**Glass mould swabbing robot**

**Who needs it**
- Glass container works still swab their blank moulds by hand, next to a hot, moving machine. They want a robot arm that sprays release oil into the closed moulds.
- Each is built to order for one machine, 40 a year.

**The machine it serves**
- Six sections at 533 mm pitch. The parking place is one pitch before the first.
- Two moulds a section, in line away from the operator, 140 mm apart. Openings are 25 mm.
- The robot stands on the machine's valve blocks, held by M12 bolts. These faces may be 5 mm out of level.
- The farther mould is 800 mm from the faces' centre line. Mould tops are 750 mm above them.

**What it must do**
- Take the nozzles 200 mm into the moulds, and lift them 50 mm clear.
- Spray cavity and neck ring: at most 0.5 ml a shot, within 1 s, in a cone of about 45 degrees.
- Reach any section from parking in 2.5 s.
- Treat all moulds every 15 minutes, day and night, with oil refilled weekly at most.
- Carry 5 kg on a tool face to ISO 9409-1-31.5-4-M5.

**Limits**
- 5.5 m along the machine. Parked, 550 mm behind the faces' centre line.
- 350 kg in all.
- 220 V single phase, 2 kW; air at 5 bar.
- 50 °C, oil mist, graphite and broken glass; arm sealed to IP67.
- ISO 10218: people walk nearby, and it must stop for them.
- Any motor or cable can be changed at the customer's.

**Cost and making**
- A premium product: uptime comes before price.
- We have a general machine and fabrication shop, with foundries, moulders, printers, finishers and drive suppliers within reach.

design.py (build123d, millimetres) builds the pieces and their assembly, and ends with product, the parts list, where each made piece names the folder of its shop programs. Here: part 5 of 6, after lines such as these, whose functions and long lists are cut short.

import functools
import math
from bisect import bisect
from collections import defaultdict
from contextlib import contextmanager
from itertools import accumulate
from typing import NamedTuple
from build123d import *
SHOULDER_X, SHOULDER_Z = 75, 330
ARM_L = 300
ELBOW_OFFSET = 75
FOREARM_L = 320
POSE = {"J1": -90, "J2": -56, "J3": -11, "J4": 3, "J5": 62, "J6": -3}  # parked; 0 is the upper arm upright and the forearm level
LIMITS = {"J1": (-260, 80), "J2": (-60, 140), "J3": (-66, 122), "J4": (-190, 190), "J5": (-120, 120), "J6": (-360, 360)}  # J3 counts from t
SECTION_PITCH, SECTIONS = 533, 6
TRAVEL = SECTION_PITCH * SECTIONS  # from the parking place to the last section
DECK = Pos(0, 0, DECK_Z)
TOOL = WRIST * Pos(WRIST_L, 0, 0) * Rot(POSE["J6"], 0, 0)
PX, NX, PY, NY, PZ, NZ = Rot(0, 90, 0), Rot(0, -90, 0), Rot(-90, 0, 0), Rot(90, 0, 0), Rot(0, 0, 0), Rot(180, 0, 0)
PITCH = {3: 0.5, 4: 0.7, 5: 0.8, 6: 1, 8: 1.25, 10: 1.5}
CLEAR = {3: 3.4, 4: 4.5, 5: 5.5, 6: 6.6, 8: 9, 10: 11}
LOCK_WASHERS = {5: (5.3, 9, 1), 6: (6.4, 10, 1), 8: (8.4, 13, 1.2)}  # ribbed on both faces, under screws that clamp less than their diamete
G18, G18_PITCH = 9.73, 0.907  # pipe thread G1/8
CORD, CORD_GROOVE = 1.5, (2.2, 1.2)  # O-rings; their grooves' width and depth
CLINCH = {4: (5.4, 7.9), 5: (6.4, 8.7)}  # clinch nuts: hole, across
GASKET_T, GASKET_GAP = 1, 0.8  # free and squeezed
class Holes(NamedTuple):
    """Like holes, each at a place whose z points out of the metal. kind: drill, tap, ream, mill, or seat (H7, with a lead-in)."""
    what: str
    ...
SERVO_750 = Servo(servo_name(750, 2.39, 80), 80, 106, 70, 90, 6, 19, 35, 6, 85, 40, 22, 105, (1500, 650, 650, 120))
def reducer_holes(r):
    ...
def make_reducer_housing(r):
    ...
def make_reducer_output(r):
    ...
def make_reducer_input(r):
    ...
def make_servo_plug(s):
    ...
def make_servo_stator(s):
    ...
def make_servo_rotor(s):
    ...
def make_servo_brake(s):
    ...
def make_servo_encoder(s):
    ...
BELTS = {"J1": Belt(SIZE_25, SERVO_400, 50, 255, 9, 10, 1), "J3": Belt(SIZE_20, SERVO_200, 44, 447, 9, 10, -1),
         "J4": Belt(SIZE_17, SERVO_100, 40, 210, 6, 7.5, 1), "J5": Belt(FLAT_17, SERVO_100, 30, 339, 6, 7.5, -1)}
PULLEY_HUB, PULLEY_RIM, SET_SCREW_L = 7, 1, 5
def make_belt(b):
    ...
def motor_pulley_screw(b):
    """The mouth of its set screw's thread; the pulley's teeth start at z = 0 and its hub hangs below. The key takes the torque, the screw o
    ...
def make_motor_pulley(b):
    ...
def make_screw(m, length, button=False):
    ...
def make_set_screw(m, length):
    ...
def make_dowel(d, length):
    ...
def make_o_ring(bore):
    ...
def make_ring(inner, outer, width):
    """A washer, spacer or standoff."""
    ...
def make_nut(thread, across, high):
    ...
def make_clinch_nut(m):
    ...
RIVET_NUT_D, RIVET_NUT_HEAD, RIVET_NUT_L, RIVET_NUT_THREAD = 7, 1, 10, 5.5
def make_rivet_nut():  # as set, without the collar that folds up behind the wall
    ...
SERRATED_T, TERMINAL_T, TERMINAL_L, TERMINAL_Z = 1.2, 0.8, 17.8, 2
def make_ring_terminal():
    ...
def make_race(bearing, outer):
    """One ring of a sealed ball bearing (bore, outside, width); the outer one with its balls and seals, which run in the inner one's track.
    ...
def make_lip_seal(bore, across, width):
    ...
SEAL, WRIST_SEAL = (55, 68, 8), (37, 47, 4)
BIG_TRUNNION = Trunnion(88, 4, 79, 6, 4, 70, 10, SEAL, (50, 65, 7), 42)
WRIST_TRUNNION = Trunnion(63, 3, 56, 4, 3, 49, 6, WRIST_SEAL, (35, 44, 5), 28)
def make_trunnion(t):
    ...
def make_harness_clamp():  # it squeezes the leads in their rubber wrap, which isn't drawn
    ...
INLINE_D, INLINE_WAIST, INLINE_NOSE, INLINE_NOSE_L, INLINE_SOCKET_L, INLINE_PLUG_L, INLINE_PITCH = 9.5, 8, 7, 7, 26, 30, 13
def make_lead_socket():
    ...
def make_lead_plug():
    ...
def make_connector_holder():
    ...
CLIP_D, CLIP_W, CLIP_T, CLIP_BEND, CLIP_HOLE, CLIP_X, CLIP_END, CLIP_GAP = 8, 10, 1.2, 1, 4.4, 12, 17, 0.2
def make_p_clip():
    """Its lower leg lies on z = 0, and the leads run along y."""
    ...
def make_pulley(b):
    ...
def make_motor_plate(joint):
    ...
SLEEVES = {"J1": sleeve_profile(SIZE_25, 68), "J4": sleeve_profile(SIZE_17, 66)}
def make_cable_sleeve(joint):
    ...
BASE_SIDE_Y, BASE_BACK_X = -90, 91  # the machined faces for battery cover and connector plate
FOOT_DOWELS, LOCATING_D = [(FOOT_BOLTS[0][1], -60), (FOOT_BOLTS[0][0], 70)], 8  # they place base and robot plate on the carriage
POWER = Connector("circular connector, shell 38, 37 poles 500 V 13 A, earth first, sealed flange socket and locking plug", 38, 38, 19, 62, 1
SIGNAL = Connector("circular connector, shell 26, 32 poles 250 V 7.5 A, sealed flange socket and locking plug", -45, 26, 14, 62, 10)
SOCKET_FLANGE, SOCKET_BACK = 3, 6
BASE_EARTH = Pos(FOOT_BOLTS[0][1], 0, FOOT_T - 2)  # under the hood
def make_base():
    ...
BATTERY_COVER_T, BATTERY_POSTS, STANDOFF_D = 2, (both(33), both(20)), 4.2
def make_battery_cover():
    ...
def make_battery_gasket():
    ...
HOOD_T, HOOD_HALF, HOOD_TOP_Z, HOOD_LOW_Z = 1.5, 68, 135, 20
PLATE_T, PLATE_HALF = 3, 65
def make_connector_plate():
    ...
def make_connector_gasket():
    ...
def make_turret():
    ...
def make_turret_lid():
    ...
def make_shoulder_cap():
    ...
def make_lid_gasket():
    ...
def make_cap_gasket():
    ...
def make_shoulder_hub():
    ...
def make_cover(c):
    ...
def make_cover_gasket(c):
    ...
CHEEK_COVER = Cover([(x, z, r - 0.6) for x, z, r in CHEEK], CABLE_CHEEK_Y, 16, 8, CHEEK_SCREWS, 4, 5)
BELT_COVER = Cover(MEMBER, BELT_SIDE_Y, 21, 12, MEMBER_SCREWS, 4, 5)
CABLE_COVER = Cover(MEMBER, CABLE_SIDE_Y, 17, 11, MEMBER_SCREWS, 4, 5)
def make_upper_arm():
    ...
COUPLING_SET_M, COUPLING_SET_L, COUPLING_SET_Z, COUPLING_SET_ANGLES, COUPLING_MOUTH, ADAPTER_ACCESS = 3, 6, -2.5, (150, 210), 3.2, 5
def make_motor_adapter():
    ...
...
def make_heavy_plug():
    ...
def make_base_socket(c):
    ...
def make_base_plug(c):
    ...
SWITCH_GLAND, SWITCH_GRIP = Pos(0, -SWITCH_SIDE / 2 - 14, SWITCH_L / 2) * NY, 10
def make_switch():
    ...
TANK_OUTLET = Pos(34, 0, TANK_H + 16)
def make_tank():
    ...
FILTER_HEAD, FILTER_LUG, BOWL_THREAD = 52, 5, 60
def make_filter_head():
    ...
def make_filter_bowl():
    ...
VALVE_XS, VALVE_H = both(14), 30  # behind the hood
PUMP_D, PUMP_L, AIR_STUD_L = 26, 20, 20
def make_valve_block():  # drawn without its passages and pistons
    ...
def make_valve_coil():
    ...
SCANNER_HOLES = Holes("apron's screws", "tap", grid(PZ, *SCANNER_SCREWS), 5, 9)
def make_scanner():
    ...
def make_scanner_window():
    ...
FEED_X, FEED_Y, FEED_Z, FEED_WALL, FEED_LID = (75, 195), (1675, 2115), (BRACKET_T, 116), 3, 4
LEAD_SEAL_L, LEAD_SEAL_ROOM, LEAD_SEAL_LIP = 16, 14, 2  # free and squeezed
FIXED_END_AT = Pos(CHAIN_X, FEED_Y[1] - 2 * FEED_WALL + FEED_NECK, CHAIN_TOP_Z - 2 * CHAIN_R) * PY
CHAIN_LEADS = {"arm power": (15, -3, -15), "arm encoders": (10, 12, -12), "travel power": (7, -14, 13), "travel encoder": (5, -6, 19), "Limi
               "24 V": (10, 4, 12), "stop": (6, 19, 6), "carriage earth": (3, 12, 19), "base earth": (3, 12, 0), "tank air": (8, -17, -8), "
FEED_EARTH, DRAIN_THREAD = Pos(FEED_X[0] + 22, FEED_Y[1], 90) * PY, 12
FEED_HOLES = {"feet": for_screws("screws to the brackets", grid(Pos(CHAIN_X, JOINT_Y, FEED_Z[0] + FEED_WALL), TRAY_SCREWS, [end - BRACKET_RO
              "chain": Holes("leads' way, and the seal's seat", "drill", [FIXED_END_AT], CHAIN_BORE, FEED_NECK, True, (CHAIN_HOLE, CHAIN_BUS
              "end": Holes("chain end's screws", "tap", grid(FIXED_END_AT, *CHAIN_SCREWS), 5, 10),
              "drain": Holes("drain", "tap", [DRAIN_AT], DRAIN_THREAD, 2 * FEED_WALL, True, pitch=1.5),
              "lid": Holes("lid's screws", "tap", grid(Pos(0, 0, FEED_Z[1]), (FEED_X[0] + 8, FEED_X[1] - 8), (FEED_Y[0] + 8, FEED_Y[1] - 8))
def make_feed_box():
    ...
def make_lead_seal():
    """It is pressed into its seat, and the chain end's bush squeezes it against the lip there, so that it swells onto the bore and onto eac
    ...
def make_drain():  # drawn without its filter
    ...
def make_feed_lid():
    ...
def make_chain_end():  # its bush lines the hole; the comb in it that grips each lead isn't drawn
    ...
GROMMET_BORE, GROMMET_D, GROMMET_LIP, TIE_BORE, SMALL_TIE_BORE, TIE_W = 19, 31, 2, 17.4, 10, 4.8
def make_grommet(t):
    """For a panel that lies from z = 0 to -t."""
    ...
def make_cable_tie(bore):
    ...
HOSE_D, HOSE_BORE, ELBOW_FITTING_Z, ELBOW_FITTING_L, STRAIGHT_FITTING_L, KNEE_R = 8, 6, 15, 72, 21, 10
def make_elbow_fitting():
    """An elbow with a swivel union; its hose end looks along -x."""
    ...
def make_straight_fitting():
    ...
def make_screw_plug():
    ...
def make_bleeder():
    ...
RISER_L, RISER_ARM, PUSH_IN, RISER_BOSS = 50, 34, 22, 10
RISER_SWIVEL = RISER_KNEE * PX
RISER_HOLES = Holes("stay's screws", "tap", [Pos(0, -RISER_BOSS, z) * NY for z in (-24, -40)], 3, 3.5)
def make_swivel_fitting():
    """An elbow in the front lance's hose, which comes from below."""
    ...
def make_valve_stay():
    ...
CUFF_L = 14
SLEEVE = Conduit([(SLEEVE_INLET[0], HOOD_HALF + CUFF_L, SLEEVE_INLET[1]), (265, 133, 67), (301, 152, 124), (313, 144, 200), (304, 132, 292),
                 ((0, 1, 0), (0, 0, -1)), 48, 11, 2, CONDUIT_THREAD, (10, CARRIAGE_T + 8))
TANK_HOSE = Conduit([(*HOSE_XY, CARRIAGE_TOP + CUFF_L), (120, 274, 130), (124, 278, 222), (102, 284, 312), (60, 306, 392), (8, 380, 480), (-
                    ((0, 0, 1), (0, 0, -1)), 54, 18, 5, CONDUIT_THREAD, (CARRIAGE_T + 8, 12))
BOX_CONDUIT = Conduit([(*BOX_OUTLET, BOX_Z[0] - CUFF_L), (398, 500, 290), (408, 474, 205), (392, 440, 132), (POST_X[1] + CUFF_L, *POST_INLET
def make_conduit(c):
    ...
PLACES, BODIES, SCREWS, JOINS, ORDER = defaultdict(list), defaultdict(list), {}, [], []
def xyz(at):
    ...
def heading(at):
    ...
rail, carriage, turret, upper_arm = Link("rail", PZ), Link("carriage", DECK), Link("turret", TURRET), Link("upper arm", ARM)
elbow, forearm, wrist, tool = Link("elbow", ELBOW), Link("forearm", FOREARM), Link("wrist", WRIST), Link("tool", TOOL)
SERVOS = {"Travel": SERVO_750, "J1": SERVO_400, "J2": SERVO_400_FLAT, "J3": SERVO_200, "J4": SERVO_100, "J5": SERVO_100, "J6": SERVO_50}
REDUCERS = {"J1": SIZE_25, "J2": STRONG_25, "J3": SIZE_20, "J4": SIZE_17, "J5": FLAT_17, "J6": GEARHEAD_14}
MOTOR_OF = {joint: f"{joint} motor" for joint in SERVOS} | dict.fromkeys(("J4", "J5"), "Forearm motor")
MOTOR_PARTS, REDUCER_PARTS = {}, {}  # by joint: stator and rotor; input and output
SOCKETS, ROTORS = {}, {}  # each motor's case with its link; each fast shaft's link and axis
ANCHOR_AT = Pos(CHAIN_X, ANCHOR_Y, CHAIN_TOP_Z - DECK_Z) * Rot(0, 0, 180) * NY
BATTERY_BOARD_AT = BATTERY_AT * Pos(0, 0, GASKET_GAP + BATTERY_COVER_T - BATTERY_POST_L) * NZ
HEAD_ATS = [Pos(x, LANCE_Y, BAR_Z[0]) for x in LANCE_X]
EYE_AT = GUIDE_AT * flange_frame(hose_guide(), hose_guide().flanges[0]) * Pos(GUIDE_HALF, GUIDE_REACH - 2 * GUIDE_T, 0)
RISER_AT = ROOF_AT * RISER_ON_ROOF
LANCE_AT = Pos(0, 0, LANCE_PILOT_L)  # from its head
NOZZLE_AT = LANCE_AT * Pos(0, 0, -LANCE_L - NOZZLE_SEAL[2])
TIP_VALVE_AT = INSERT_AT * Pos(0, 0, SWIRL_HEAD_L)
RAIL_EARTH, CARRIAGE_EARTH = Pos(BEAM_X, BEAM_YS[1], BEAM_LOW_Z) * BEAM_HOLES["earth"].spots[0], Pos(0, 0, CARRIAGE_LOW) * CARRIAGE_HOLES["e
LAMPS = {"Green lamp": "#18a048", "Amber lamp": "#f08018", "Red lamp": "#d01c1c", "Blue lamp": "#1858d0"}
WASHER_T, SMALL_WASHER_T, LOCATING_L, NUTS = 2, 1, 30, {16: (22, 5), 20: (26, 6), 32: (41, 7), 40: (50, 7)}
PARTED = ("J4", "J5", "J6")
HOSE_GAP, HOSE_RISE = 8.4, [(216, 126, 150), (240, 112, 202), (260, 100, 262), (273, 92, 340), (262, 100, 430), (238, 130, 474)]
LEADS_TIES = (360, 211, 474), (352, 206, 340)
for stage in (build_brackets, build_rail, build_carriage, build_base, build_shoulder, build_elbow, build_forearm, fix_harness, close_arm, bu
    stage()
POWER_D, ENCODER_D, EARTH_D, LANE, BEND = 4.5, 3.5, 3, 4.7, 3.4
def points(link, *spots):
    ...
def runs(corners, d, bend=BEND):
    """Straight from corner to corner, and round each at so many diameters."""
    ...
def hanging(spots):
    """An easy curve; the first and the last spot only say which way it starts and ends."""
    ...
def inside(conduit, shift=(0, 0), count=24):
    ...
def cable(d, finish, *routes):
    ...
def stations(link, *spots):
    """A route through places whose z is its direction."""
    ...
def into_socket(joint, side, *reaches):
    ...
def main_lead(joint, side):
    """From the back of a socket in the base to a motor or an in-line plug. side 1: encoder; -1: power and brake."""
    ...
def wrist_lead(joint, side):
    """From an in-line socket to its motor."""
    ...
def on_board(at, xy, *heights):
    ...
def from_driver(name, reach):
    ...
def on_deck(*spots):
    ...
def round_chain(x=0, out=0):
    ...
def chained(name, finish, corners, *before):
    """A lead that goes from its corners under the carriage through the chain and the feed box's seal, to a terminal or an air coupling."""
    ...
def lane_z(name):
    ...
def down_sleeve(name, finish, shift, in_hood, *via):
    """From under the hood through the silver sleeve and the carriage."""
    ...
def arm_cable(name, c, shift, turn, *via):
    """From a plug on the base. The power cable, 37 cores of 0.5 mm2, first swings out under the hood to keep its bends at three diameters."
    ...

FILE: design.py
def travel_lead(name, side):
    x, y = CABLE_XS[side > 0], CABLE_XY[1]
    return chained(name, "black rubber", into_socket("Travel", side, 55 + 4 * side)[::-1] + on_deck((x, y, 100), (x, y, lane_z(name))))


def switch_lead(name, finish, *corners):
    gland = Pos(0, 0, CARRIAGE_LOW) * SWITCHES[name] * SWITCH_GLAND
    return chained(name, finish, on_deck(*[(gland * Pos(0, 0, z)).position for z in (-SWITCH_GRIP, 70)], *corners))


def air_hoses():
    """To the dosing block from below, and through the conduit to the tank."""
    stud, tank = (VALVES_AT * AIR_STUD_AT * Pos(0, 0, -AIR_STUD_L)).position, runs(on_deck(*[(*tuple(TANK_AT.position)[:2], TANK_H - z) for z in (10, 30)]), HOSE_D)
    to_tank = [(link, at, -way) for link, at, way in (inside(TANK_HOSE) + tank)[::-1]]
    return [chained("spray air", "blue plastic", on_deck(stud, (stud.X, stud.Y, lane_z("spray air")), (CHAIN_X - 19, 230, lane_z("spray air")))),
            chained("tank air", "blue plastic", on_deck((*HOSE_XY, -40), (*HOSE_XY, lane_z("tank air"))), to_tank)]


def from_earth(link, at, reach):
    return points(link, *[(at * Pos(TERMINAL_L + x, 0, SERRATED_T + TERMINAL_Z)).position for x in (-5, reach)])


def earth_wires():
    """From the feed box to the rail, and through the chain to the carriage and to the arm's base."""
    to_rail, shift = from_earth(rail, RAIL_EARTH, 30), (0, 11)
    (x, y, _), inlet, gland = to_rail[-1][1], SLEEVE_INLET[0], (FEED_EARTH * Pos(0, 0, 22)).position
    in_hood = from_earth(carriage, BASE_EARTH, inlet - BASE_EARTH.position.X - TERMINAL_L) + on_deck(*[(inlet, HOOD_HALF - gap, SLEEVE_INLET[1] - shift[1]) for gap in (45, 12)])
    finish = "#8ab81e plastic"
    return [cable(EARTH_D, finish, runs(to_rail + points(rail, (gland.X, y, gland.Z), gland), EARTH_D)),
            chained("carriage earth", finish, from_earth(carriage, CARRIAGE_EARTH, 40)), down_sleeve("base earth", finish, shift, runs(in_hood, EARTH_D))]


def gland_lead(plug, gland, reach):
    x, y, z = gland.position
    return runs(from_driver(plug, reach) + on_deck((x, y + 38, z), (x, y - 10, z)), 5)


def valve_end(x):
    x, y, z = (VALVES_AT * Pos(x, 30, VALVE_H + 17)).position
    return (x, y + 30, z + 45), (x, y, z), (x, y - 10, z)


def scanner_lead(plug, gland, k):
    x, y, z = gland.position
    at, side = SCANNER_AT.position, 2 * k - 1
    upper, lower = (Vector(tie) + (0, 2.6 * side, 0) for tie in LEADS_TIES)
    hang = on_deck((x, y, z), (x, y - 26, z), (x - 4 - 10 * k, y - 58, z - 22), upper, (345, 206 + 6 * k, 410), lower, (364, 206 + 6 * k, 254), (356, 210 + 6 * k, 126), (348, 213 + 6 * k, 30),
                   (341, 215 + 6 * k, -45), (APRON_X + 4, APRON_INLET[0] + 3 * side, APRON_INLET[1] - 5), (APRON_X - 10, APRON_INLET[0] + 3 * side, APRON_INLET[1] - 5))
    end = on_deck((APRON_X - 8, APRON_INLET[0] + 3 * side, APRON_INLET[1] - 5), (at.X, at.Y + 3 * side, APRON_INLET[1] - 5), (at.X, at.Y + 3 * side, APRON_LOW))
    return cable(5, "light grey plastic", gland_lead(plug, gland, 60), hanging(hang), runs(end, 5))


# The spray hoses are a twin that coils itself: five turns lie behind the hood, pay out as the arm swings away, and draw the slack back
# So each has 1740 mm from the dosing block to the eye on the elbow. The spraying poses need 1130 round the arm, and the far ends of J1 and J2 together 1440, with J4 1500.
COIL_R, COIL_PITCH, COIL_TURNS, COIL_X, COIL_Z, WRAP_D = 32, 17, 5, 107, 62, 17


def hose_bundle():
    """The middle of the pair, from above the coil through the eye on the elbow."""
    eye = [(EYE_AT * Pos(0, 0, z)).position for z in (5, 1.5, -2)]
    return hanging(on_deck((200, 150, 100), *HOSE_RISE) + points(elbow, (-6, 204, 22), (0, 150, 92), *eye, (104, 108, 146), (146, 92, 198), (205, 74, 218)))


def spray_hose(k, rest):
    """From the dosing block through the coil, up beside the sleeve, and on from the bundle's end."""
    x, y, z = (VALVES_AT * Pos(VALVE_XS[k], -12, VALVE_H + 16)).position
    shift, coil = (k - 0.5) * HOSE_GAP, []
    for step in range(6 * COIL_TURNS + 1):
        turn, along = math.tau * step / 6, COIL_X + shift + COIL_PITCH * step / 6
        along += (x - COIL_X - shift) * (1 + math.cos(min(turn, math.pi))) / 2  # the first half turn leads over from the valve
        coil.append((along, y - COIL_R + COIL_R * math.cos(turn), COIL_Z + COIL_R * math.sin(turn)))
    pair = [(link, at + (Vector(1, 0, 0) - way * way.X).normalized() * shift) for link, at, way in hose_bundle()]
    return hanging(on_deck((x, y, z - 10), (x, y, z), *coil) + pair + rest)


REAR_PORT = HEAD_ATS[0] * Pos(-ELBOW_FITTING_L, 0, HEAD_H + ELBOW_FITTING_Z) * NX
FRONT_PORT = HEAD_ATS[1] * HEAD_HOLES["side"].spots[0] * Pos(0, 0, STRAIGHT_FITTING_L)


def port(link, at, depth=0):
    """A hose's end on a fitting, and the way into it."""
    return points(link, *[(at * Pos(0, 0, -z)).position for z in sorted({0, depth, depth + 10})])


# The front hose is a self-coiling one too, with two turns behind the tool bar: 825 mm from the swivel fitting to its head, where a full turn of J6 needs 565
SLACK_X, SLACK_R, SLACK_PITCH, SLACK_TURNS = 180, 26, 8.5, 2


def front_hose():
    last = Pos(SLACK_X, LANCE_Y - SLACK_R, FRONT_PORT.position.Z)
    coil = [(last * Rot(0, 0, 45 * step) * Pos(0, SLACK_R, SLACK_PITCH * step / 8)).position for step in range(8 * SLACK_TURNS, -1, -1)]
    return hanging(port(forearm, RISER_AT * RISER_SWIVEL * Pos(0, 0, RISER_ARM), PUSH_IN)[::-1] + points(forearm, (348, 16, 84))
                   + points(tool, (-10, -14, 74), (56, -19, 63), (100, -21, 40), (130, -17, 12), (152, -6, -3), *coil) + port(tool, FRONT_PORT))


def spray_lines():
    """Three air hoses, 8 x 6. The two oil tubes, PTFE 3 x 1.5, lie inside them, and run on unbroken through fittings, heads and lances to the tip valves."""
    rear = spray_hose(0, points(elbow, (205, 74, 220)) + points(forearm, (250, 67, 128), (325, 50, 90), (365, 35, 40)) + points(tool, (-28, 22, 58), (2, 11, 35)) + port(tool, REAR_PORT))
    rising, front = spray_hose(1, points(elbow, (198, 76, 204)) + port(forearm, RISER_AT * Pos(0, 0, -RISER_L) * NZ, PUSH_IN)), front_hose()

    def through(route, *corners):
        return route + runs([route[-1][:2], *corners], OIL_TUBE_D, KNEE_R / OIL_TUBE_D)[1:]

    def down_lance(head, x, z):
        return points(tool, *[(head * at).position for at in (Pos(x, 0, z), Pos(x, 0, 0), *[TIP_VALVE_AT * Pos(0, 0, TIP_VALVE_L + up) for up in (40, -TIP_VALVE_GRIP)])])

    tubes = (through(rear, *down_lance(HEAD_ATS[0], 0, HEAD_H + ELBOW_FITTING_Z)),
             through(through(rising, *points(forearm, RISER_AT.position), front[0][:2]) + front[1:], *down_lance(HEAD_ATS[1], 1.5, SIDE_PORT_Z)))
    return [cable(HOSE_D, "dark grey rubber", hose) for hose in (rear, rising, front)] + [cable(OIL_TUBE_D, "white plastic", tube) for tube in tubes]


def cables():
    tank = TANK_AT * TANK_OUTLET
    filter_x, filter_y, filter_z = (FILTER_AT * Pos(0, 0, FILTER_HEAD / 2)).position
    round_x, round_y, round_z = (ROUND_PLUG_AT * Pos(0, 0, 62)).position
    heavy_x, heavy_y, heavy_z = (HEAVY_PLUG_AT * Pos(0, -50, 52)).position
    gland_x, gland_y, gland_z = GLAND_SPOTS[1].position
    (inlet_y, inlet_z), (pack_x, pack_y) = APRON_INLET, BATTERY_PLUGS["pack"]
    return [
        *[cable(d, finish, lead(joint, side)) for lead, motors in ((main_lead, REDUCERS), (wrist_lead, PARTED)) for joint in motors
          for side, d, finish in ((-1, POWER_D, "black rubber"), (1, ENCODER_D, "dark green plastic"))],
        cable(3, "red plastic", runs(on_board(BATTERY_BOARD_AT, BATTERY_PLUGS["encoders"], 1, 32) + on_deck((BASE_BACK_X + GASKET_GAP + PLATE_T - SOCKET_BACK, SIGNAL.y + 7, 74)), 3)),
        *[cable(1.5, finish, runs(on_deck(*[(BATTERY_BOARD_AT * Pos(pack_x + x, y, z)).position for y, z in ((16, -5), (29, -5), (29, 16), (pack_y, 16), (pack_y, BOARD_T + 1))]), 1.5))
          for x, finish in ((-1.25, "red plastic"), (1.25, "black plastic"))],
        arm_cable("arm power", POWER, (-4, -3), 10, (155, 290)), arm_cable("arm encoders", SIGNAL, (8.5, 2), SIGNAL.y), travel_lead("travel power", 1), travel_lead("travel encoder", -1),
        switch_lead("Limit switch", "yellow plastic", (CHAIN_X - 8, 250, lane_z("Limit switch"))), switch_lead("Home switch", "light grey plastic", (CHAIN_X + 1, 190, lane_z("Home switch"))),
        cable(CHAIN_D, "black plastic", stations(carriage, ANCHOR_AT * Pos(0, 0, -6)), round_chain(), stations(rail, FIXED_END_AT * NZ)),
        chained("24 V", "black rubber", on_deck((APRON_X - 8, inlet_y, inlet_z + 3.5), (200, inlet_y, inlet_z + 3.5)),
                hanging(on_deck((heavy_x, heavy_y, heavy_z + 20), (heavy_x, heavy_y, heavy_z + 10), (368, heavy_y + 4, 254), (356, heavy_y + 8, 126), (350, heavy_y + 8, 30), (349, inlet_y + 6, -25), (339, inlet_y + 2, -65),
                                (APRON_X + 4, inlet_y, inlet_z + 3.5), (APRON_X - 10, inlet_y, inlet_z + 3.5)))),
        cable(7, "light grey plastic", runs(from_driver("feed", 72) + on_deck((heavy_x, 340, 428), (heavy_x, BOX_Y[0], 428)), 7)),
        cable(5, "light grey plastic", runs(from_driver("tower", 70) + on_deck((*tuple(TOWER_AT.position)[:2], 548), (*tuple(TOWER_AT.position)[:2], BOX_Z[1] + TOWER_FOOT)), 5)),
        cable(5, "light grey plastic", gland_lead("rear valve", GLAND_SPOTS[1], 40),
              hanging(on_deck((gland_x, gland_y, gland_z), (gland_x, gland_y - 26, gland_z), (318, 216, 516), (280, 222, 488), (218, 228, 450), (160, 228, 395), (138, 230, 250), *valve_end(VALVE_XS[0])))),
        cable(5, "light grey plastic", runs(from_driver("front valve", 87) + on_deck((round_x, round_y + 20, round_z)), 5),
              hanging(on_deck((round_x, round_y + 10, round_z), (round_x, round_y, round_z), (366, 184, 470), (317, 212, 421), (283, 236, 388), (261, 246, 412), (256, 250, 458), (222, 246, 474), (170, 238, 410), (156, 232, 250), *valve_end(VALVE_XS[1])))),
        scanner_lead("scanner", GLAND_SPOTS[2], 0), scanner_lead("zones", GLAND_SPOTS[3], 1),
        chained("stop", "red plastic", on_deck((POST_X[1] - 12, *POST_INLET), (*POST_CABLE_XY, POST_INLET[1]), (*POST_CABLE_XY, lane_z("stop"))),
                runs(from_driver("stop", 80) + on_deck((*BOX_OUTLET, 430), (*BOX_OUTLET, BOX_Z[0] - 8)), 6), inside(BOX_CONDUIT, count=8)),
        cable(HOSE_D, "black rubber", runs(on_deck(tank.position, (tank * Pos(0, 0, 55)).position, (260, 600, 330), (filter_x, 520, 330), (filter_x, filter_y, 330), (filter_x, filter_y, filter_z + 36)), HOSE_D)),
        cable(HOSE_D, "black rubber", runs(on_deck((filter_x, filter_y, filter_z - 36), (filter_x, filter_y, 30), *[(VALVES_AT * Pos(x, 12, 18)).position for x in (195, 42)]), HOSE_D)),
        cable(WRAP_D, "black rubber", hose_bundle()[len(HOSE_RISE) - 2:]),  # the wrap round both, which slides in the eye
        *air_hoses(), *spray_lines(), *earth_wires()]


# ---------------------------------------------------------------- the product
def made(folder, material, finish, **more):
    return {"folder": folder, "material": material, "finish": finish, **more}


def bought(name, material, finish, grams, *tables, **more):
    """tables: its holes, of which the tapped ones are listed."""
    tapped = [thread(False, h.d, h.pitch or PITCH[h.d], at, h.depth) for table in tables for h in table if h.kind == "tap" for at in h.spots]
    return {"bought": name, "material": material, "finish": finish, "grams": grams, **({"threads": tapped} if tapped else {}), **more}


def thread(male, d, pitch, at, length):
    return {"male": male, "d": d, "pitch": pitch, "from": xyz(at), "to": xyz(at * Pos(0, 0, -length))}


def conduit_threads(c):
    ends = [Plane(c.points[0], z_dir=c.ends[0]), Plane(c.points[-1], z_dir=-Vector(c.ends[1]))]
    return [thread(True, c.thread, 1.5, end.offset(-CUFF_L).location, stud) for end, stud in zip(ends, c.studs)]


YELLOW, GREY, BLACK, LIGHT_GREY = "#f2d21e paint", "#4a4c50 paint", "#17171a paint", "#d5d6d2 paint"
CAST, BAR, SHEET, STEEL, THIN_STEEL, NBR = "aluminium A356", "aluminium 6061-T6", "aluminium 5052-H32", "mild steel S235", "steel DC01", "rubber NBR"
ALLOY, HARD, STAINLESS, PLATED = "aluminium 7075-T6", "bearing steel 100Cr6", "stainless steel 303", "brass C360"
GUIDE_NAME = f"profile rail guide, size 20, {GUIDE_L} long, with cover strip and two self-lubricating blocks with scrapers"
GEARBOX_NAME = "planetary gearbox, size 80, 10 to 1, 38 N m, keyed shaft 20"
TOWER_NAME = "signal tower 70, five LED lights 24 V 1 W"
FEED_NAME = "aluminium terminal box 440 x 120 x 114 with lid, IP66, 96 terminals 500 V 16 A, earth rail, four sockets and two air couplings"
FILTER_NAME = "oil filter with steel bowl, 25 microns, for 8 mm hose, 16 bar"
VALVE_NAME = "air and oil dosing block for two coaxial hoses: two solenoid air valves 24 V 5 W, shut without current, and two air-driven piston pumps of 0.45 ml"
INLINE_NAME = f"push-pull in-line connector, {INLINE_D} across, keyed, 6 poles 250 V 3.5 A, socket and plug with cable collets"
SCANNER_NAME = "safety laser scanner 24 V 4 W, two outputs, switched zones"
BEARINGS = {"Arm bearing": ("sealed ball bearing 6810, 50 x 65 x 7", 52), "Wrist bearing": ("sealed ball bearing 6707, 35 x 44 x 5", 15)}
DOWELS = {"Dowel": (DOWEL_D, DOWEL_L), "Shaft dowel": (DOWEL_D, SHAFT_DOWEL_L), "Splice dowel": (LOCATING_D, SPLICE_DOWEL_L), "Foot dowel": (LOCATING_D, LOCATING_L),
          "Bar dowel": (DOWEL_D, BAR_DOWEL_L)}


def made_pieces():
    return {
        "Base": made("base", CAST, GREY), "Turret": made("turret", CAST, YELLOW), "Upper arm": made("upper_arm", CAST, YELLOW),
        "Elbow": made("elbow", CAST, YELLOW), "Forearm": made("forearm", CAST, YELLOW), "Wrist": made("wrist", BAR, GREY),
        **{f"{name} cover": made(f"{name.lower()}_cover", CAST, YELLOW) for name in ("Cheek", "Belt", "Cable", "Elbow", "Forearm")},
        **{f"{name} gasket": made(f"{name.lower()}_gasket", NBR, "black rubber") for name in ("Battery", "Connector", "Cheek", "Arm", "Elbow", "Forearm", "Lid", "Cap")},
        **{f"{joint} pulley": made(f"{joint.lower()}_pulley", BAR, "aluminium") for joint in BELTS},
        **{f"{joint} motor plate": made(f"{joint.lower()}_motor_plate", STEEL, "zinc steel") for joint in BELTS},
        **{f"{joint} cable sleeve": made(f"{joint.lower()}_cable_sleeve", "acetal (POM)", "white plastic") for joint in SLEEVES},
        "Battery cover": made("battery_cover", SHEET, GREY), "Connector plate": made("connector_plate", STEEL, GREY),
        "Turret lid": made("turret_lid", SHEET, YELLOW), "Shoulder cap": made("shoulder_cap", SHEET, YELLOW), "Shoulder hub": made("shoulder_hub", BAR, "aluminium"),
        "Arm trunnion": made("arm_trunnion", ALLOY, "aluminium"), "Wrist trunnion": made("wrist_trunnion", ALLOY, "aluminium"),
        "J2 motor adapter": made("j2_motor_adapter", BAR, "aluminium"), "J2 coupling": made("j2_coupling", STAINLESS, "stainless steel"),
        "J4 shaft": made("j4_shaft", ALLOY, "aluminium"), "Tool flange": made("tool_flange", STAINLESS, "stainless steel"), "Hose guide": made("hose_guide", SHEET, "aluminium"),
        "Valve stay": made("valve_stay", SHEET, BLACK), "Tool plate": made("tool_plate", BAR, "aluminium"), "Tool bar": made("tool_bar", BAR, "aluminium"),
        "Lance head": made("lance_head", BAR, "aluminium", threads=[thread(False, LANCE_THREAD, 1, LANCE_AT * NZ, SPIGOT_L)]),
        "Lance": made("lance", "alloy steel 42CrMo4", "blackened steel", threads=[thread(True, LANCE_THREAD, 1, Pos(0, 0, SPIGOT_L), SPIGOT_L - RELIEF_L), thread(False, NOZZLE_THREAD, 1, Pos(0, 0, -LANCE_L) * NZ, LANCE_TAP_L)]),
        "Nozzle": made("nozzle", STAINLESS, "blackened steel", threads=[thread(True, NOZZLE_THREAD, 1, Pos(0, 0, SPIGOT_L), SPIGOT_L - RELIEF_L - NOZZLE_COLLAR)]),
        "Rail beam": made("rail_beam", "aluminium 6063-T6", "aluminium"), "Rail bracket": made("rail_bracket", STEEL, GREY), "Chain tray": made("chain_tray", "galvanised steel DX51D", "zinc steel"),
        "End stop": made("end_stop", STEEL, GREY), "Carriage plate": made("carriage_plate", BAR, "aluminium"), "Robot plate": made("robot_plate", STEEL, "zinc steel"),
        "Apron": made("apron", THIN_STEEL, "#8d9094 paint"), "Guard": made("guard", STEEL, "#e8d020 paint"), "Hood": made("hood", THIN_STEEL, BLACK),
        "Post": made("post", STEEL, BLACK), "Post foot": made("post_foot", STEEL, BLACK),
        "Swirl insert": made("swirl_insert", STAINLESS, "stainless steel", threads=[thread(False, TIP_VALVE_THREAD, PITCH[TIP_VALVE_THREAD], Pos(0, 0, SWIRL_HEAD_L), SWIRL_HOLES["valve"].depth)]),
        "Harness clamp": made("harness_clamp", "PA12", "white plastic"), "Pinion guard": made("pinion_guard", "PA12", "white plastic"),
        "Driver board": made("driver_board", "FR4", "green plastic"), "Battery board": made("battery_board", "FR4", "green plastic"),
        "Bracket gusset": made("bracket_gusset", STEEL, GREY), "Splice plate": made("splice_plate", BAR, "aluminium"), "Switch cam": made("switch_cam", STEEL, "zinc steel"),
        "Chain anchor": made("chain_anchor", STEEL, "zinc steel"), "Hood wall": made("hood_wall", THIN_STEEL, BLACK), "Connector holder": made("connector_holder", "PA12", "white plastic")}

def drive_pieces():
    pieces = {}
    for joint, s in SERVOS.items():
        looks = zip(("stator", "rotor", "brake", "encoder"), ("black paint", "steel", "black paint", "black plastic" if s is SERVO_750 else "#c0281e plastic"), s.grams)
        pieces |= {f"{MOTOR_OF[joint]} {part}": bought(s.name, "steel C45", finish, grams) for part, finish, grams in looks}
        pieces[f"{MOTOR_OF[joint]} plug"] = bought(s.name, "PBT-GF30", "black plastic", 4)
    for joint, r in REDUCERS.items():
        pieces |= {f"{joint} reducer {part}": bought(r.name, HARD, "steel", grams, holes.values()) for part, grams, holes in zip(("housing", "output", "input"), r.grams, reducer_holes(r))}
    for joint, b in BELTS.items():
        pieces[f"{joint} belt"] = bought(f"timing belt HTD {b.length}-3M-{b.width}", "rubber CR", "black rubber", round(b.length * b.width / 400))
        pieces[f"{joint} motor pulley"] = bought(f"timing pulley HTD 3M, {b.teeth} teeth, for a {b.width} mm belt, keyed bore {b.servo.shaft}", BAR, "aluminium", round(b.rim ** 2 * b.face / 100),
                                                 [Holes("set screw", "tap", [motor_pulley_screw(b)], 4, 5)])
    for name, (sold, grams) in BEARINGS.items():
        pieces |= {f"{name} {part} ring": bought(sold, HARD, "steel", grams * share) for part, share in (("inner", 0.25), ("outer", 0.75))}
    return pieces | {
        "Lip seal": bought("radial shaft seal 55 x 68 x 8", NBR, "black rubber", 14),
        "Wrist lip seal": bought("radial shaft seal 37 x 47 x 4", "rubber FKM", "black rubber", 4),
        "Shaft seal": {"bought": f"ORING {SHAFT_O_RING}x{CORD}", "material": NBR}, "Lance seal": {"bought": f"ORING {LANCE_O_RING}x{CORD}", "material": "rubber FKM"},
        "Guide rail": bought(GUIDE_NAME, HARD, "steel", 9400), "Guide block": bought(GUIDE_NAME, HARD, "steel", 330, [BLOCK_HOLES]),
        "Guide strip": bought(GUIDE_NAME, "stainless spring steel 301", "stainless steel", 200),
        "Lubricator": bought("automatic grease cartridge 125 ml, G1/8", "PA6", "white plastic", 190, threads=[thread(True, G18, G18_PITCH, PZ, 6)]),
        "Rack brush": bought(f"lubricating brush {BRUSH_D}, G1/8", "PA6", "black plastic", 12, threads=[thread(True, G18, G18_PITCH, PZ, 6)]),
        "Limit switch": bought("inductive safety limit switch 24 V 1 W, two outputs, range 15", "PBT-GF30", YELLOW, 220),
        "Home switch": bought("inductive proximity sensor 24 V 0.5 W, 40 x 40, one output, range 15", "PBT-GF30", "black plastic", 200),
        "Rack": bought(f"gear rack, module {MODULE}, {RACK_SIDE} x {RACK_SIDE}, {RACK_L} long, hardened", "steel C45", "steel", 14400),
        "Pinion": bought(f"spur gear, module {MODULE}, {PINION_TEETH} teeth, keyed bore {GEARBOX_SHAFT}, hardened", "case-hardening steel 16MnCr5", "steel", 500),
        "Pinion washer": bought("shaft end washer 6.6 x 28 x 2", STEEL, "zinc steel", 9),
        "Travel gearbox housing": bought(GEARBOX_NAME, "steel C45", "#8d9094 paint", 1600, GEARBOX_HOLES.values()),
        "Travel gearbox output": bought(GEARBOX_NAME, "steel C45", "steel", 900, [PINION_SCREW]), "Travel gearbox input": bought(GEARBOX_NAME, "steel C45", "steel", 150),
        "Buffer": bought(f"hydraulic shock absorber M{BUFFER_D} x 1.5, stroke {BUFFER_STROKE}, 500 J, to 4 m/s", "steel C45", "blackened steel", 1050, threads=[thread(True, BUFFER_D, 1.5, Pos(0, 0, BUFFER_NOSE), BUFFER_BODY)]),
        "Buffer nut": bought(f"shock absorber's lock nut M{BUFFER_D} x 1.5", "steel C45", "blackened steel", 50, threads=[thread(False, BUFFER_D, 1.5, Pos(0, 0, BUFFER_NUT[1]), BUFFER_NUT[1])])}


def equipment():
    return {
        **{name: {"bought": f"{'ISO7380' if button else 'ISO4762'} M{m}x{length}"} for name, (m, length, button) in SCREWS.items()},
        "Set screw": {"bought": f"ISO4026 M4x{SET_SCREW_L}"}, "Levelling screw": {"bought": f"ISO4026 M8x{JACK_L}"}, "Washer": {"bought": "ISO7089 M10"}, "Small washer": {"bought": "ISO7089 M5"},
        "Bright screw": {"bought": "ISO4762 M5x10", "finish": "zinc steel"}, "Coupling set screw": {"bought": f"ISO4026 M{COUPLING_SET_M}x{COUPLING_SET_L}"},
        **{name: {"bought": f"ISO2338 {d}x{length}"} for name, (d, length) in DOWELS.items()},
        "Standoff": {"bought": f"STANDOFF M3x{BATTERY_POST_L}"}, "Gland": {"bought": "GLAND M16", "finish": "light grey plastic"},
        **{f"Lock nut M{m}": bought(f"lock nut M{m} x 1.5 for cable glands", PLATED, "nickel", m * m // 50, threads=[thread(False, m, 1.5, Pos(0, 0, high), high)]) for m, (_, high) in NUTS.items()},
        **{f"Lock washer M{m}": bought(f"ribbed lock washer for M{m}, {bore} x {across} x {thick}", "spring steel", "blackened steel", round((across ** 2 - bore ** 2) * thick / 160, 2))
           for m, (bore, across, thick) in LOCK_WASHERS.items()},
        "Spacer sleeve": bought("steel spacer sleeve {} x {} x {}".format(*SPACER), STEEL, "zinc steel", 3.3),
        **{f"Clinch nut M{m}": {"bought": f"CLINCH M{m}"} for m in CLINCH},
        "Rivet nut": bought("M5 rivet nut with flat head, as set in a 3 mm wall", STEEL, "zinc steel", 2.2, threads=[thread(False, 5, PITCH[5], Pos(0, 0, RIVET_NUT_THREAD - RIVET_NUT_L), RIVET_NUT_THREAD)]),
        "Ring terminal": bought("insulated ring terminal for M5 and 2.5 mm2", "copper", "tin", 0.9), "Serrated washer": bought("serrated lock washer DIN 6798 A M5", "spring steel", "zinc steel", 0.3),
        "Blanking pin": bought("blanking pin for an M16 cable gland", "PA6", "light grey plastic", 1), **dict.fromkeys(("Cable tie", "Small cable tie"), bought("cable tie 4.8 wide, drawn tight and cut off", "PA6", "black plastic", 0.5)),
        "Base socket": bought(SIGNAL.name, "zinc", "nickel", 45), "Base plug": bought(SIGNAL.name, "zinc", "nickel", 70),
        "Power socket": bought(POWER.name, "zinc", "nickel", 90), "Power plug": bought(POWER.name, "zinc", "nickel", 150),
        "Lead socket": bought(INLINE_NAME, PLATED, "nickel", 8), "Lead plug": bought(INLINE_NAME, PLATED, "nickel", 9),
        "P-clip": bought(f"nylon P-clip {CLIP_D} mm, {CLIP_W} wide, M4, black", "PA6", "black plastic", 0.75, flexible=True),
        "Battery pack": bought("battery pack 3.6 V, two lithium AA cells, with screw inserts", "ABS", "blue plastic", 48, [PACK_HOLES]),
        "Junction box": bought("sheet steel junction box 280 x 200 x 144 with lid, IP66", THIN_STEEL, LIGHT_GREY, 2150, BOX_HOLES.values()),
        "Box lid": bought("sheet steel junction box 280 x 200 x 144 with lid, IP66", THIN_STEEL, LIGHT_GREY, 900),
        "Tower foot": bought(TOWER_NAME, "PC", "grey plastic", 90, threads=[thread(True, 20, 1.5, PZ, 12)]), "Tower cap": bought(TOWER_NAME, "PC", "#2c2d30 plastic", 25),
        **{name: bought(TOWER_NAME, "PC", f"{colour} plastic", 85) for name, colour in LAMPS.items()},
        "Round plug": bought("circular connector M20, 4 poles 24 V 4 A, panel socket with plug", "zinc", "nickel", 80, threads=[thread(True, 20, 1.5, PZ, 9)]),
        "Heavy plug": bought("heavy-duty connector, size 6, 24 poles 10 A, bulkhead housing with side-entry hood", "aluminium A380", "#a9aca8 paint", 260, [HEAVY_HOLES]),
        "Post cap": bought("ribbed tube plug 200 x 100", "HDPE", "black plastic", 95),
        "Oil tank": bought("pressure tank 9 L, 6 bar, with clamped lid, gauge, relief valve and dip tube", "stainless steel 304", "#8d9094 paint", 5800, threads=[thread(False, CONDUIT_THREAD, 1.5, Pos(0, 0, TANK_H), 15)]),
        "Filter head": bought(FILTER_NAME, "aluminium A380", BLACK, 420, threads=[thread(False, BOWL_THREAD, 2, Pos(0, 0, FILTER_HEAD), 12)]),
        "Filter bowl": bought(FILTER_NAME, "stainless steel 304", "stainless steel", 460, threads=[thread(True, BOWL_THREAD, 2, Pos(0, 0, FILTER_HEAD), 10)]),
        "Valve block": bought(VALVE_NAME, BAR, "aluminium", 330), "Valve coil": bought(VALVE_NAME, "PA6-GF30", "black plastic", 70),
        "Scanner": bought(SCANNER_NAME, "aluminium A380", YELLOW, 520, [SCANNER_HOLES]), "Scanner window": bought(SCANNER_NAME, "PC", "black plastic", 150),
        "Feed box": bought(FEED_NAME, "aluminium A380", LIGHT_GREY, 3300, FEED_HOLES.values()), "Feed box lid": bought(FEED_NAME, "aluminium A380", LIGHT_GREY, 560),
        "Lead seal": bought(f"slit multi-cable sealing insert {CHAIN_HOLE} x {LEAD_SEAL_L} for {len(CHAIN_LEADS)} leads, IP66", NBR, "black rubber", 30),
        "Drain": bought(f"breather drain M{DRAIN_THREAD} x 1.5 with O-ring, IP66", PLATED, "nickel", 18, threads=[thread(True, DRAIN_THREAD, 1.5, PZ, 2 * FEED_WALL)]),
        "Chain end": bought(f"end bracket with strain relief for a closed cable chain {CHAIN_D}", "PA6-GF30", "black plastic", 55),
        **{f"{name} grommet": bought(f"grommet {GROMMET_BORE} x {GROMMET_HOLE}, for a {t} mm panel", NBR, "black rubber", 3) for name, t in (("Cable", APRON_T), ("Hose", GUIDE_T))},
        "Nozzle seal": bought("flat sealing ring DIN 7603 10 x 14 x 1, copper", "copper", "copper", 0.7),
        "Tip valve": bought("miniature check valve M3 with FKM seat and swivel socket for 3 mm tube, opens at 0.7 bar", STAINLESS, "stainless steel", 2.3,
                            threads=[thread(True, TIP_VALVE_THREAD, PITCH[TIP_VALVE_THREAD], PZ, TIP_VALVE_THREAD)]),
        "Screw plug": bought("screw plug DIN908 G1/8, steel, hexagon socket 5", STEEL, "zinc steel", 7, threads=[thread(True, G18, G18_PITCH, PZ, 8)]),
        "Elbow fitting": bought("elbow fitting G1/8 with FKM seal and swivel union, full bore 6, for 8 mm hose", PLATED, "nickel", 65, threads=[thread(True, G18, G18_PITCH, PZ, 6)]),
        "Straight fitting": bought("all-metal straight fitting G1/8 with FKM seal, for 8 mm hose", PLATED, "nickel", 17, threads=[thread(True, G18, G18_PITCH, PZ, 6)]),
        "Bleeder": bought("bleed plug G1/8 with FKM seal", PLATED, "nickel", 30, threads=[thread(True, G18, G18_PITCH, PZ, 6)]),
        "Swivel fitting": bought("swivel elbow with mounting boss, full bore 6, for 8 mm hose", PLATED, "nickel", 60, [RISER_HOLES]),
        "Silver sleeve": bought("corrugated heat sleeve 48, aluminised, with M40 fittings", "silicone", "#c9cbcc plastic", 380, threads=conduit_threads(SLEEVE)),
        "Tank conduit": bought("corrugated conduit 54 with M40 fittings", "TPE", "black plastic", 420, threads=conduit_threads(TANK_HOSE)),
        "Box conduit": bought("corrugated conduit 40 with an M32 fitting and a push-in end", "TPE", "#55585c plastic", 140, threads=conduit_threads(BOX_CONDUIT)[:1])}


# Each joint: the link that it sits on, the link that it moves, its axis in that one, rated and peak torque, speed.
# A torque is the reducer's own, or 0.7 of motor times ratio where that is less; a motor's peak is three times its rating.
AXES = {"J1": (carriage, turret, PZ, 63, 137, 350), "J2": (turret, upper_arm, PY, 87, 204, 335), "J3": (upper_arm, elbow, NY, 44, 107, 390),
        "J4": (elbow, forearm, PX, 17.9, 43, 450), "J5": (forearm, wrist, PY, 16, 37, 450), "J6": (wrist, tool, PX, 5.4, 16.8, 720)}


def joints():
    # The ranges are each axis's own. The controller also keeps the lances and the forearm clear of arm and rail, which a range can't say
    slide = {"name": "Travel", "type": "slide", "on": "rail", "moves": "carriage", "at": xyz(DECK), "axis": [0, 1, 0], "range": [-OVERRUN, TRAVEL + OVERRUN]}
    axes = [{"name": name, "type": "hinge", "on": on.body, "moves": link.body, "at": xyz(link.frame), "axis": heading(link.frame * way), "range": [end - POSE[name] for end in LIMITS[name]]}
            for name, (on, link, way, *_) in AXES.items()]
    shafts = [{"name": body, "type": "hinge", "on": link.body, "moves": body, "at": xyz(link.frame * at), "axis": heading(link.frame * at)} for body, (link, at) in ROTORS.items()]
    return [slide, *axes, *shafts]


def couples():
    found = [{"follows": "pinion", "drive": "Travel", "ratio": math.degrees(1 / PINION_R), "between": ["Pinion-1", "Rack-1"]},
             {"follows": "Travel rotor", "drive": "pinion", "ratio": -GEARBOX_RATIO, "between": ["Travel gearbox input-1", "Travel gearbox output-1"], "unit": True}]
    for joint, (on, link, way, *_) in AXES.items():
        body = f"{joint} input" if joint in BELTS else f"{joint} rotor"
        holder, at = ROTORS[body]
        sense = round(Vector(heading(holder.frame * at)).dot(Vector(heading(link.frame * way)))) * (-1 if holder is on else 1)
        found.append({"follows": body, "drive": joint, "ratio": sense * REDUCERS[joint].ratio, "between": REDUCER_PARTS[joint], "unit": True})
        if joint in BELTS:
            found.append({"follows": f"{joint} rotor", "drive": body, "between": [f"{joint} motor pulley-1", f"{joint} pulley-1"], "belt": f"{joint} belt-1"})
    return found


def drives():
    ratings = {"Travel": (710, 1700, 2000)} | {joint: row[3:] for joint, row in AXES.items()}
    return [{"joint": joint, "by": MOTOR_PARTS[joint], "rated": rated, "peak": peak, "speed": speed, "brake": True} for joint, (rated, peak, speed) in ratings.items()]


def lances_at(out, up, **more):
    """The joints' moves that hold the lances upright, with the wrist so far out from J1 and above the deck."""
    x, z, lower = out - SHOULDER_X, up - SHOULDER_Z, math.hypot(FOREARM_L, ELBOW_OFFSET)
    span = math.hypot(x, z)
    j2 = math.degrees(math.atan2(x, z) - math.acos((ARM_L ** 2 + span ** 2 - lower ** 2) / (2 * ARM_L * span)))
    j3 = math.degrees(math.acos((ARM_L ** 2 + lower ** 2 - span ** 2) / (2 * ARM_L * lower)) - math.atan2(ELBOW_OFFSET, FOREARM_L)) - 90
    angles = {"J2": j2, "J3": j3, "J4": 0, "J5": j3 - j2, "J6": 0} | more
    return {name: round(value - POSE.get(name, 0), 1) for name, value in angles.items()}


def show():
    moves = [(lances_at(330, 720, Travel=SECTION_PITCH / 2), 0.8), (lances_at(480, 640, J1=-180, Travel=SECTION_PITCH), 0.8), (lances_at(500, 400), 0.7), (lances_at(490, 560), 0.5),
             (lances_at(480, 620, J4=25, J6=-45), 0.5), (lances_at(480, 640, Travel=2 * SECTION_PITCH), 0.7), (lances_at(500, 400), 0.6), (lances_at(400, 720, J1=-120), 0.6), (dict.fromkeys([*POSE, "Travel"], 0), 1)]
    return [{"move": move, "seconds": seconds} for move, seconds in moves]


def flows():
    """Through each lance: the air from the head, and the oil from the tip valve, to the nozzle's orifice."""
    mouth = NOZZLE_AT * Pos(0, 0, THROAT_Z - ORIFICE_L / 4)
    starts = {"air": (4, Pos(0, 0, SIDE_PORT_Z)), "oil": (5, TIP_VALVE_AT * Pos(0, 0, TIP_VALVE_L - TIP_VALVE_GRIP / 2))}
    return [{"of": of, "bar": bar, "in": xyz(TOOL * head * at), "out": xyz(TOOL * head * mouth), "bore": 0.8} for head in HEAD_ATS for of, (bar, at) in starts.items()]


def tolerances():
    """The guides and the rack come drilled, so the beam's holes for them are held closer than its others."""
    holes = [{"at": xyz(at * Pos(0, 0, -h.depth / 2)), "d": h.d, "position": SEAT_HOLES_ZONE} for h in (BEAM_HOLES["guides"], BEAM_HOLES["rack"]) for at in h.spots]
    return {"Rail beam": {"features": holes}}


def copies(name, piece):
    return [at * piece for at in PLACES[name]]


if __name__ == "__main__":
    assembly = Compound(children=[
        *copies("Rail bracket", make_rail_bracket()),  # Rail bracket
        *copies("Bracket gusset", make_bracket_gusset()),  # Bracket gusset
        *copies("Levelling screw", make_set_screw(8, JACK_L)),  # Levelling screw
        *copies("Rail beam", make_beam()),  # Rail beam
        *copies("Splice plate", make_splice_plate()),  # Splice plate
        *copies("Splice dowel", make_dowel(*DOWELS["Splice dowel"])),  # Splice dowel
        *copies("Guide rail", make_guide()),  # Guide rail
        *copies("Guide strip", make_guide_strip()),  # Guide strip
        *copies("Guide block", make_guide_block()),  # Guide block
        *copies("Rack", make_rack()),  # Rack
        *copies("End stop", make_end_stop()),  # End stop
        *copies("Buffer", make_buffer()),  # Buffer
        *copies("Buffer nut", make_nut(BUFFER_D, *BUFFER_NUT)),  # Buffer nut
        *copies("Switch cam", make_switch_cam()),  # Switch cam
        *copies("Chain tray", make_chain_tray()),  # Chain tray
        *copies("Feed box", make_feed_box()),  # Feed box
        *copies("Feed box lid", make_feed_lid()),  # Feed box lid
        *copies("Chain end", make_chain_end()),  # Chain end
        *copies("Lead seal", make_lead_seal()),  # Lead seal
        *copies("Drain", make_drain()),  # Drain
        *copies("Serrated washer", make_ring(5.3, 10, SERRATED_T)),  # Serrated washer
        *copies("Ring terminal", make_ring_terminal()),  # Ring terminal
        *copies("Carriage plate", make_carriage_plate()),  # Carriage plate
        *copies("Pinion guard", make_pinion_guard()),  # Pinion guard
        *copies("Spacer sleeve", make_ring(*SPACER)),  # Spacer sleeve
        *copies("Gland", make_gland()),  # Gland
        *copies("Limit switch", make_switch()),  # Limit switch
        *copies("Home switch", make_switch()),  # Home switch
        *copies("Chain anchor", make_chain_anchor()),  # Chain anchor
        *copies("Rack brush", make_rack_brush()),  # Rack brush
        *copies("Lubricator", make_lubricator()),  # Lubricator
        *copies("Travel gearbox housing", make_gearbox()),  # Travel gearbox housing
        *copies("Travel gearbox output", make_gearbox_output()),  # Travel gearbox output
        *copies("Travel gearbox input", make_gearbox_input()),  # Travel gearbox input
        *copies("Pinion", make_pinion()),  # Pinion
        *copies("Pinion washer", make_ring(CLEAR[6], 28, WASHER_T)),  # Pinion washer
        *copies("Travel motor stator", make_servo_stator(SERVOS["Travel"])),  # Travel motor stator
        *copies("Travel motor brake", make_servo_brake(SERVOS["Travel"])),  # Travel motor brake
        *copies("Travel motor encoder", make_servo_encoder(SERVOS["Travel"])),  # Travel motor encoder
        *copies("Travel motor rotor", make_servo_rotor(SERVOS["Travel"])),  # Travel motor rotor
        *copies("Travel motor plug", make_servo_plug(SERVOS["Travel"])),  # Travel motor plug
        *copies("Robot plate", make_robot_plate()),  # Robot plate
        *copies("Foot dowel", make_dowel(*DOWELS["Foot dowel"])),  # Foot dowel
        *copies("Washer", make_ring(10.5, 20, WASHER_T)),  # Washer
        *copies("Base", make_base()),  # Base
        *copies("J1 reducer input", make_reducer_input(REDUCERS["J1"])),  # J1 reducer input
        *copies("J1 reducer output", make_reducer_output(REDUCERS["J1"])),  # J1 reducer output
        *copies("J1 reducer housing", make_reducer_housing(REDUCERS["J1"])),  # J1 reducer housing
        *copies("J1 pulley", make_pulley(BELTS["J1"])),  # J1 pulley
        *copies("J1 motor plate", make_motor_plate("J1")),  # J1 motor plate
        *copies("J1 motor stator", make_servo_stator(SERVOS["J1"])),  # J1 motor stator
        *copies("J1 motor brake", make_servo_brake(SERVOS["J1"])),  # J1 motor brake
        *copies("J1 motor encoder", make_servo_encoder(SERVOS["J1"])),  # J1 motor encoder
        *copies("J1 motor rotor", make_servo_rotor(SERVOS["J1"])),  # J1 motor rotor
        *copies("J1 motor plug", make_servo_plug(SERVOS["J1"])),  # J1 motor plug
        *copies("J1 motor pulley", make_motor_pulley(BELTS["J1"])),  # J1 motor pulley
        *copies("Set screw", make_set_screw(4, SET_SCREW_L)),  # Set screw
        *copies("J1 belt", make_belt(BELTS["J1"])),  # J1 belt
        *copies("Connector gasket", make_connector_gasket()),  # Connector gasket
        *copies("Connector plate", make_connector_plate()),  # Connector plate
        *copies("Clinch nut M5", make_clinch_nut(5)),  # Clinch nut M5
        *copies("Base socket", make_base_socket(SIGNAL)),  # Base socket
        *copies("Power socket", make_base_socket(POWER)),  # Power socket
        *copies("Battery gasket", make_battery_gasket()),  # Battery gasket
        *copies("Battery cover", make_battery_cover()),  # Battery cover
        *copies("Standoff", make_ring(3, STANDOFF_D, BATTERY_POST_L)),  # Standoff
        *copies("Battery pack", make_battery_pack()),  # Battery pack
        *copies("Battery board", make_battery_board()),  # Battery board
        *copies("J1 cable sleeve", make_cable_sleeve("J1")),  # J1 cable sleeve
        *copies("Turret", make_turret()),  # Turret
        *copies("Lid gasket", make_lid_gasket()),  # Lid gasket
        *copies("Turret lid", make_turret_lid()),  # Turret lid
        *copies("Upper arm", make_upper_arm()),  # Upper arm
        *copies("J2 reducer input", make_reducer_input(REDUCERS["J2"])),  # J2 reducer input
        *copies("J2 reducer output", make_reducer_output(REDUCERS["J2"])),  # J2 reducer output
        *copies("J2 reducer housing", make_reducer_housing(REDUCERS["J2"])),  # J2 reducer housing
        *copies("J2 coupling", make_coupling()),  # J2 coupling
        *copies("Coupling set screw", make_set_screw(COUPLING_SET_M, COUPLING_SET_L)),  # Coupling set screw
        *copies("J2 motor adapter", make_motor_adapter()),  # J2 motor adapter
        *copies("J2 motor stator", make_servo_stator(SERVOS["J2"])),  # J2 motor stator
        *copies("J2 motor brake", make_servo_brake(SERVOS["J2"])),  # J2 motor brake
        *copies("J2 motor encoder", make_servo_encoder(SERVOS["J2"])),  # J2 motor encoder
        *copies("J2 motor rotor", make_servo_rotor(SERVOS["J2"])),  # J2 motor rotor
        *copies("J2 motor plug", make_servo_plug(SERVOS["J2"])),  # J2 motor plug
        *copies("Arm bearing outer ring", make_race(BIG_TRUNNION.bearing, outer=True)),  # Arm bearing outer ring
        *copies("Arm bearing inner ring", make_race(BIG_TRUNNION.bearing, outer=False)),  # Arm bearing inner ring
        *copies("Lip seal", make_lip_seal(*SEAL)),  # Lip seal
        *copies("J3 motor plate", make_motor_plate("J3")),  # J3 motor plate
        *copies("J3 motor stator", make_servo_stator(SERVOS["J3"])),  # J3 motor stator
        *copies("J3 motor brake", make_servo_brake(SERVOS["J3"])),  # J3 motor brake
        *copies("J3 motor encoder", make_servo_encoder(SERVOS["J3"])),  # J3 motor encoder
        *copies("J3 motor rotor", make_servo_rotor(SERVOS["J3"])),  # J3 motor rotor
        *copies("J3 motor plug", make_servo_plug(SERVOS["J3"])),  # J3 motor plug
        *copies("J3 motor pulley", make_motor_pulley(BELTS["J3"])),  # J3 motor pulley
        *copies("Shoulder hub", make_shoulder_hub()),  # Shoulder hub
        *copies("Cap gasket", make_cap_gasket()),  # Cap gasket
        *copies("Shoulder cap", make_shoulder_cap()),  # Shoulder cap
        *copies("Arm trunnion", make_trunnion(BIG_TRUNNION)),  # Arm trunnion
        *copies("Elbow", make_elbow()),  # Elbow
        *copies("J3 reducer input", make_reducer_input(REDUCERS["J3"])),  # J3 reducer input
        *copies("J3 reducer output", make_reducer_output(REDUCERS["J3"])),  # J3 reducer output
        *copies("J3 reducer housing", make_reducer_housing(REDUCERS["J3"])),  # J3 reducer housing
        *copies("J3 pulley", make_pulley(BELTS["J3"])),  # J3 pulley
        *copies("J3 belt", make_belt(BELTS["J3"])),  # J3 belt
        *copies("J4 reducer input", make_reducer_input(REDUCERS["J4"])),  # J4 reducer input
        *copies("J4 reducer output", make_reducer_output(REDUCERS["J4"])),  # J4 reducer output
        *copies("J4 reducer housing", make_reducer_housing(REDUCERS["J4"])),  # J4 reducer housing
        *copies("J4 pulley", make_pulley(BELTS["J4"])),  # J4 pulley
        *copies("J4 motor plate", make_motor_plate("J4")),  # J4 motor plate
        *copies("Forearm motor stator", make_servo_stator(SERVOS["J5"])),  # Forearm motor stator
        *copies("Forearm motor brake", make_servo_brake(SERVOS["J5"])),  # Forearm motor brake
        *copies("Forearm motor encoder", make_servo_encoder(SERVOS["J5"])),  # Forearm motor encoder
        *copies("Forearm motor rotor", make_servo_rotor(SERVOS["J5"])),  # Forearm motor rotor
        *copies("Forearm motor plug", make_servo_plug(SERVOS["J5"])),  # Forearm motor plug
        *copies("J4 motor pulley", make_motor_pulley(BELTS["J4"])),  # J4 motor pulley
        *copies("J4 belt", make_belt(BELTS["J4"])),  # J4 belt
        *copies("J4 cable sleeve", make_cable_sleeve("J4")),  # J4 cable sleeve
        *copies("J4 shaft", make_forearm_shaft()),  # J4 shaft
        *copies("Shaft seal", make_o_ring(SHAFT_O_RING)),  # Shaft seal
        *copies("Shaft dowel", make_dowel(*DOWELS["Shaft dowel"])),  # Shaft dowel
        *copies("Forearm", make_forearm()),  # Forearm
        *copies("J5 motor plate", make_motor_plate("J5")),  # J5 motor plate
        *copies("J5 motor pulley", make_motor_pulley(BELTS["J5"])),  # J5 motor pulley
        *copies("Wrist", make_wrist()),  # Wrist
        *copies("J5 reducer input", make_reducer_input(REDUCERS["J5"])),  # J5 reducer input
        *copies("J5 reducer output", make_reducer_output(REDUCERS["J5"])),  # J5 reducer output
        *copies("J5 reducer housing", make_reducer_housing(REDUCERS["J5"])),  # J5 reducer housing
        *copies("Wrist bearing outer ring", make_race(WRIST_TRUNNION.bearing, outer=True)),  # Wrist bearing outer ring
        *copies("Wrist bearing inner ring", make_race(WRIST_TRUNNION.bearing, outer=False)),  # Wrist bearing inner ring
        *copies("Wrist lip seal", make_lip_seal(*WRIST_SEAL)),  # Wrist lip seal
        *copies("Wrist trunnion", make_trunnion(WRIST_TRUNNION)),  # Wrist trunnion
        *copies("J5 pulley", make_pulley(BELTS["J5"])),  # J5 pulley
        *copies("J5 belt", make_belt(BELTS["J5"])),  # J5 belt
        *copies("J6 reducer input", make_reducer_input(REDUCERS["J6"])),  # J6 reducer input
        *copies("J6 reducer output", make_reducer_output(REDUCERS["J6"])),  # J6 reducer output
        *copies("J6 reducer housing", make_reducer_housing(REDUCERS["J6"])),  # J6 reducer housing
        *copies("J6 motor stator", make_servo_stator(SERVOS["J6"])),  # J6 motor stator
        *copies("J6 motor brake", make_servo_brake(SERVOS["J6"])),  # J6 motor brake
        *copies("J6 motor encoder", make_servo_encoder(SERVOS["J6"])),  # J6 motor encoder
        *copies("J6 motor rotor", make_servo_rotor(SERVOS["J6"])),  # J6 motor rotor
        *copies("J6 motor plug", make_servo_plug(SERVOS["J6"])),  # J6 motor plug
        *copies("Tool flange", make_tool_flange()),  # Tool flange
        *copies("Dowel", make_dowel(*DOWELS["Dowel"])),  # Dowel
        *copies("Harness clamp", make_harness_clamp()),  # Harness clamp
        *copies("Lead socket", make_lead_socket()),  # Lead socket
        *copies("Lead plug", make_lead_plug()),  # Lead plug
        *copies("Connector holder", make_connector_holder()),  # Connector holder
        *copies("P-clip", make_p_clip()),  # P-clip
        *copies("Cheek gasket", make_cover_gasket(CHEEK_COVER)),  # Cheek gasket
        *copies("Cheek cover", make_cover(CHEEK_COVER)),  # Cheek cover
        *copies("Arm gasket", make_cover_gasket(BELT_COVER)),  # Arm gasket
        *copies("Belt cover", make_cover(BELT_COVER)),  # Belt cover
        *copies("Cable cover", make_cover(CABLE_COVER)),  # Cable cover
        *copies("Elbow gasket", make_elbow_gasket()),  # Elbow gasket
        *copies("Elbow cover", make_elbow_cover()),  # Elbow cover
        *copies("Forearm gasket", make_cover_gasket(FOREARM_COVER)),  # Forearm gasket
        *copies("Forearm cover", make_cover(FOREARM_COVER)),  # Forearm cover
        *copies("Hose guide", make_hose_guide()),  # Hose guide
        *copies("Hose grommet", make_grommet(GUIDE_T)),  # Hose grommet

        *copies("Valve stay", make_valve_stay()),  # Valve stay
        *copies("Swivel fitting", make_swivel_fitting()),  # Swivel fitting
        *copies("Tool plate", make_tool_plate()),  # Tool plate
        *copies("Tool bar", make_tool_bar()),  # Tool bar
        *copies("Bar dowel", make_dowel(*DOWELS["Bar dowel"])),  # Bar dowel
        *copies("Lance head", make_lance_head()),  # Lance head
        *copies("Lance seal", make_o_ring(LANCE_O_RING)),  # Lance seal
        *copies("Lance", make_lance()),  # Lance
        *copies("Tip valve", make_tip_valve()),  # Tip valve
        *copies("Nozzle", make_nozzle()),  # Nozzle
        *copies("Nozzle seal", make_ring(*NOZZLE_SEAL)),  # Nozzle seal
        *copies("Swirl insert", make_swirl_insert()),  # Swirl insert
        *copies("Elbow fitting", make_elbow_fitting()),  # Elbow fitting
        *copies("Screw plug", make_screw_plug()),  # Screw plug
        *copies("Bleeder", make_bleeder()),  # Bleeder
        *copies("Straight fitting", make_straight_fitting()),  # Straight fitting
        *copies("Oil tank", make_tank()),  # Oil tank
        *copies("Valve block", make_valve_block()),  # Valve block
        *copies("Valve coil", make_valve_coil()),  # Valve coil
        *copies("Base plug", make_base_plug(SIGNAL)),  # Base plug
        *copies("Power plug", make_base_plug(POWER)),  # Power plug
        *copies("Hood wall", make_hood_wall()),  # Hood wall
        *copies("Hood", make_hood()),  # Hood
        *copies("Small washer", make_ring(5.3, 10, SMALL_WASHER_T)),  # Small washer
        *copies("Bright screw", make_screw(5, 10)),  # Bright screw
        *copies("Silver sleeve", make_conduit(SLEEVE)),  # Silver sleeve
        *copies("Tank conduit", make_conduit(TANK_HOSE)),  # Tank conduit
        *copies("Lock nut M40", make_nut(40, *NUTS[40])),  # Lock nut M40
        *copies("Apron", make_apron()),  # Apron
        *copies("Clinch nut M4", make_clinch_nut(4)),  # Clinch nut M4
        *copies("Cable grommet", make_grommet(APRON_T)),  # Cable grommet
        *copies("Scanner", make_scanner()),  # Scanner
        *copies("Scanner window", make_scanner_window()),  # Scanner window
        *copies("Cable tie", make_cable_tie(TIE_BORE)),  # Cable tie
        *copies("Small cable tie", make_cable_tie(SMALL_TIE_BORE)),  # Small cable tie
        *copies("Guard", make_guard()),  # Guard
        *copies("Post foot", make_post_foot()),  # Post foot
        *copies("Post", make_post()),  # Post
        *copies("Post cap", make_post_cap()),  # Post cap
        *copies("Rivet nut", make_rivet_nut()),  # Rivet nut
        *copies("Filter head", make_filter_head()),  # Filter head
        *copies("Filter bowl", make_filter_bowl()),  # Filter bowl
        *copies("Junction box", make_box()),  # Junction box
        *copies("Driver board", make_driver_board()),  # Driver board
        *copies("Tower foot", make_tower_foot()),  # Tower foot
        *copies("Lock nut M20", make_nut(20, *NUTS[20])),  # Lock nut M20
        *copies("Green lamp", make_lamp()),  # Green lamp
        *copies("Amber lamp", make_lamp()),  # Amber lamp
        *copies("Red lamp", make_lamp()),  # Red lamp
        *copies("Blue lamp", make_lamp()),  # Blue lamp
        *copies("Tower cap", make_tower_cap()),  # Tower cap
        *copies("Lock nut M16", make_nut(16, *NUTS[16])),  # Lock nut M16
        *copies("Blanking pin", make_blanking_pin()),  # Blanking pin
        *copies("Round plug", make_round_plug()),  # Round plug
        *copies("Heavy plug", make_heavy_plug()),  # Heavy plug
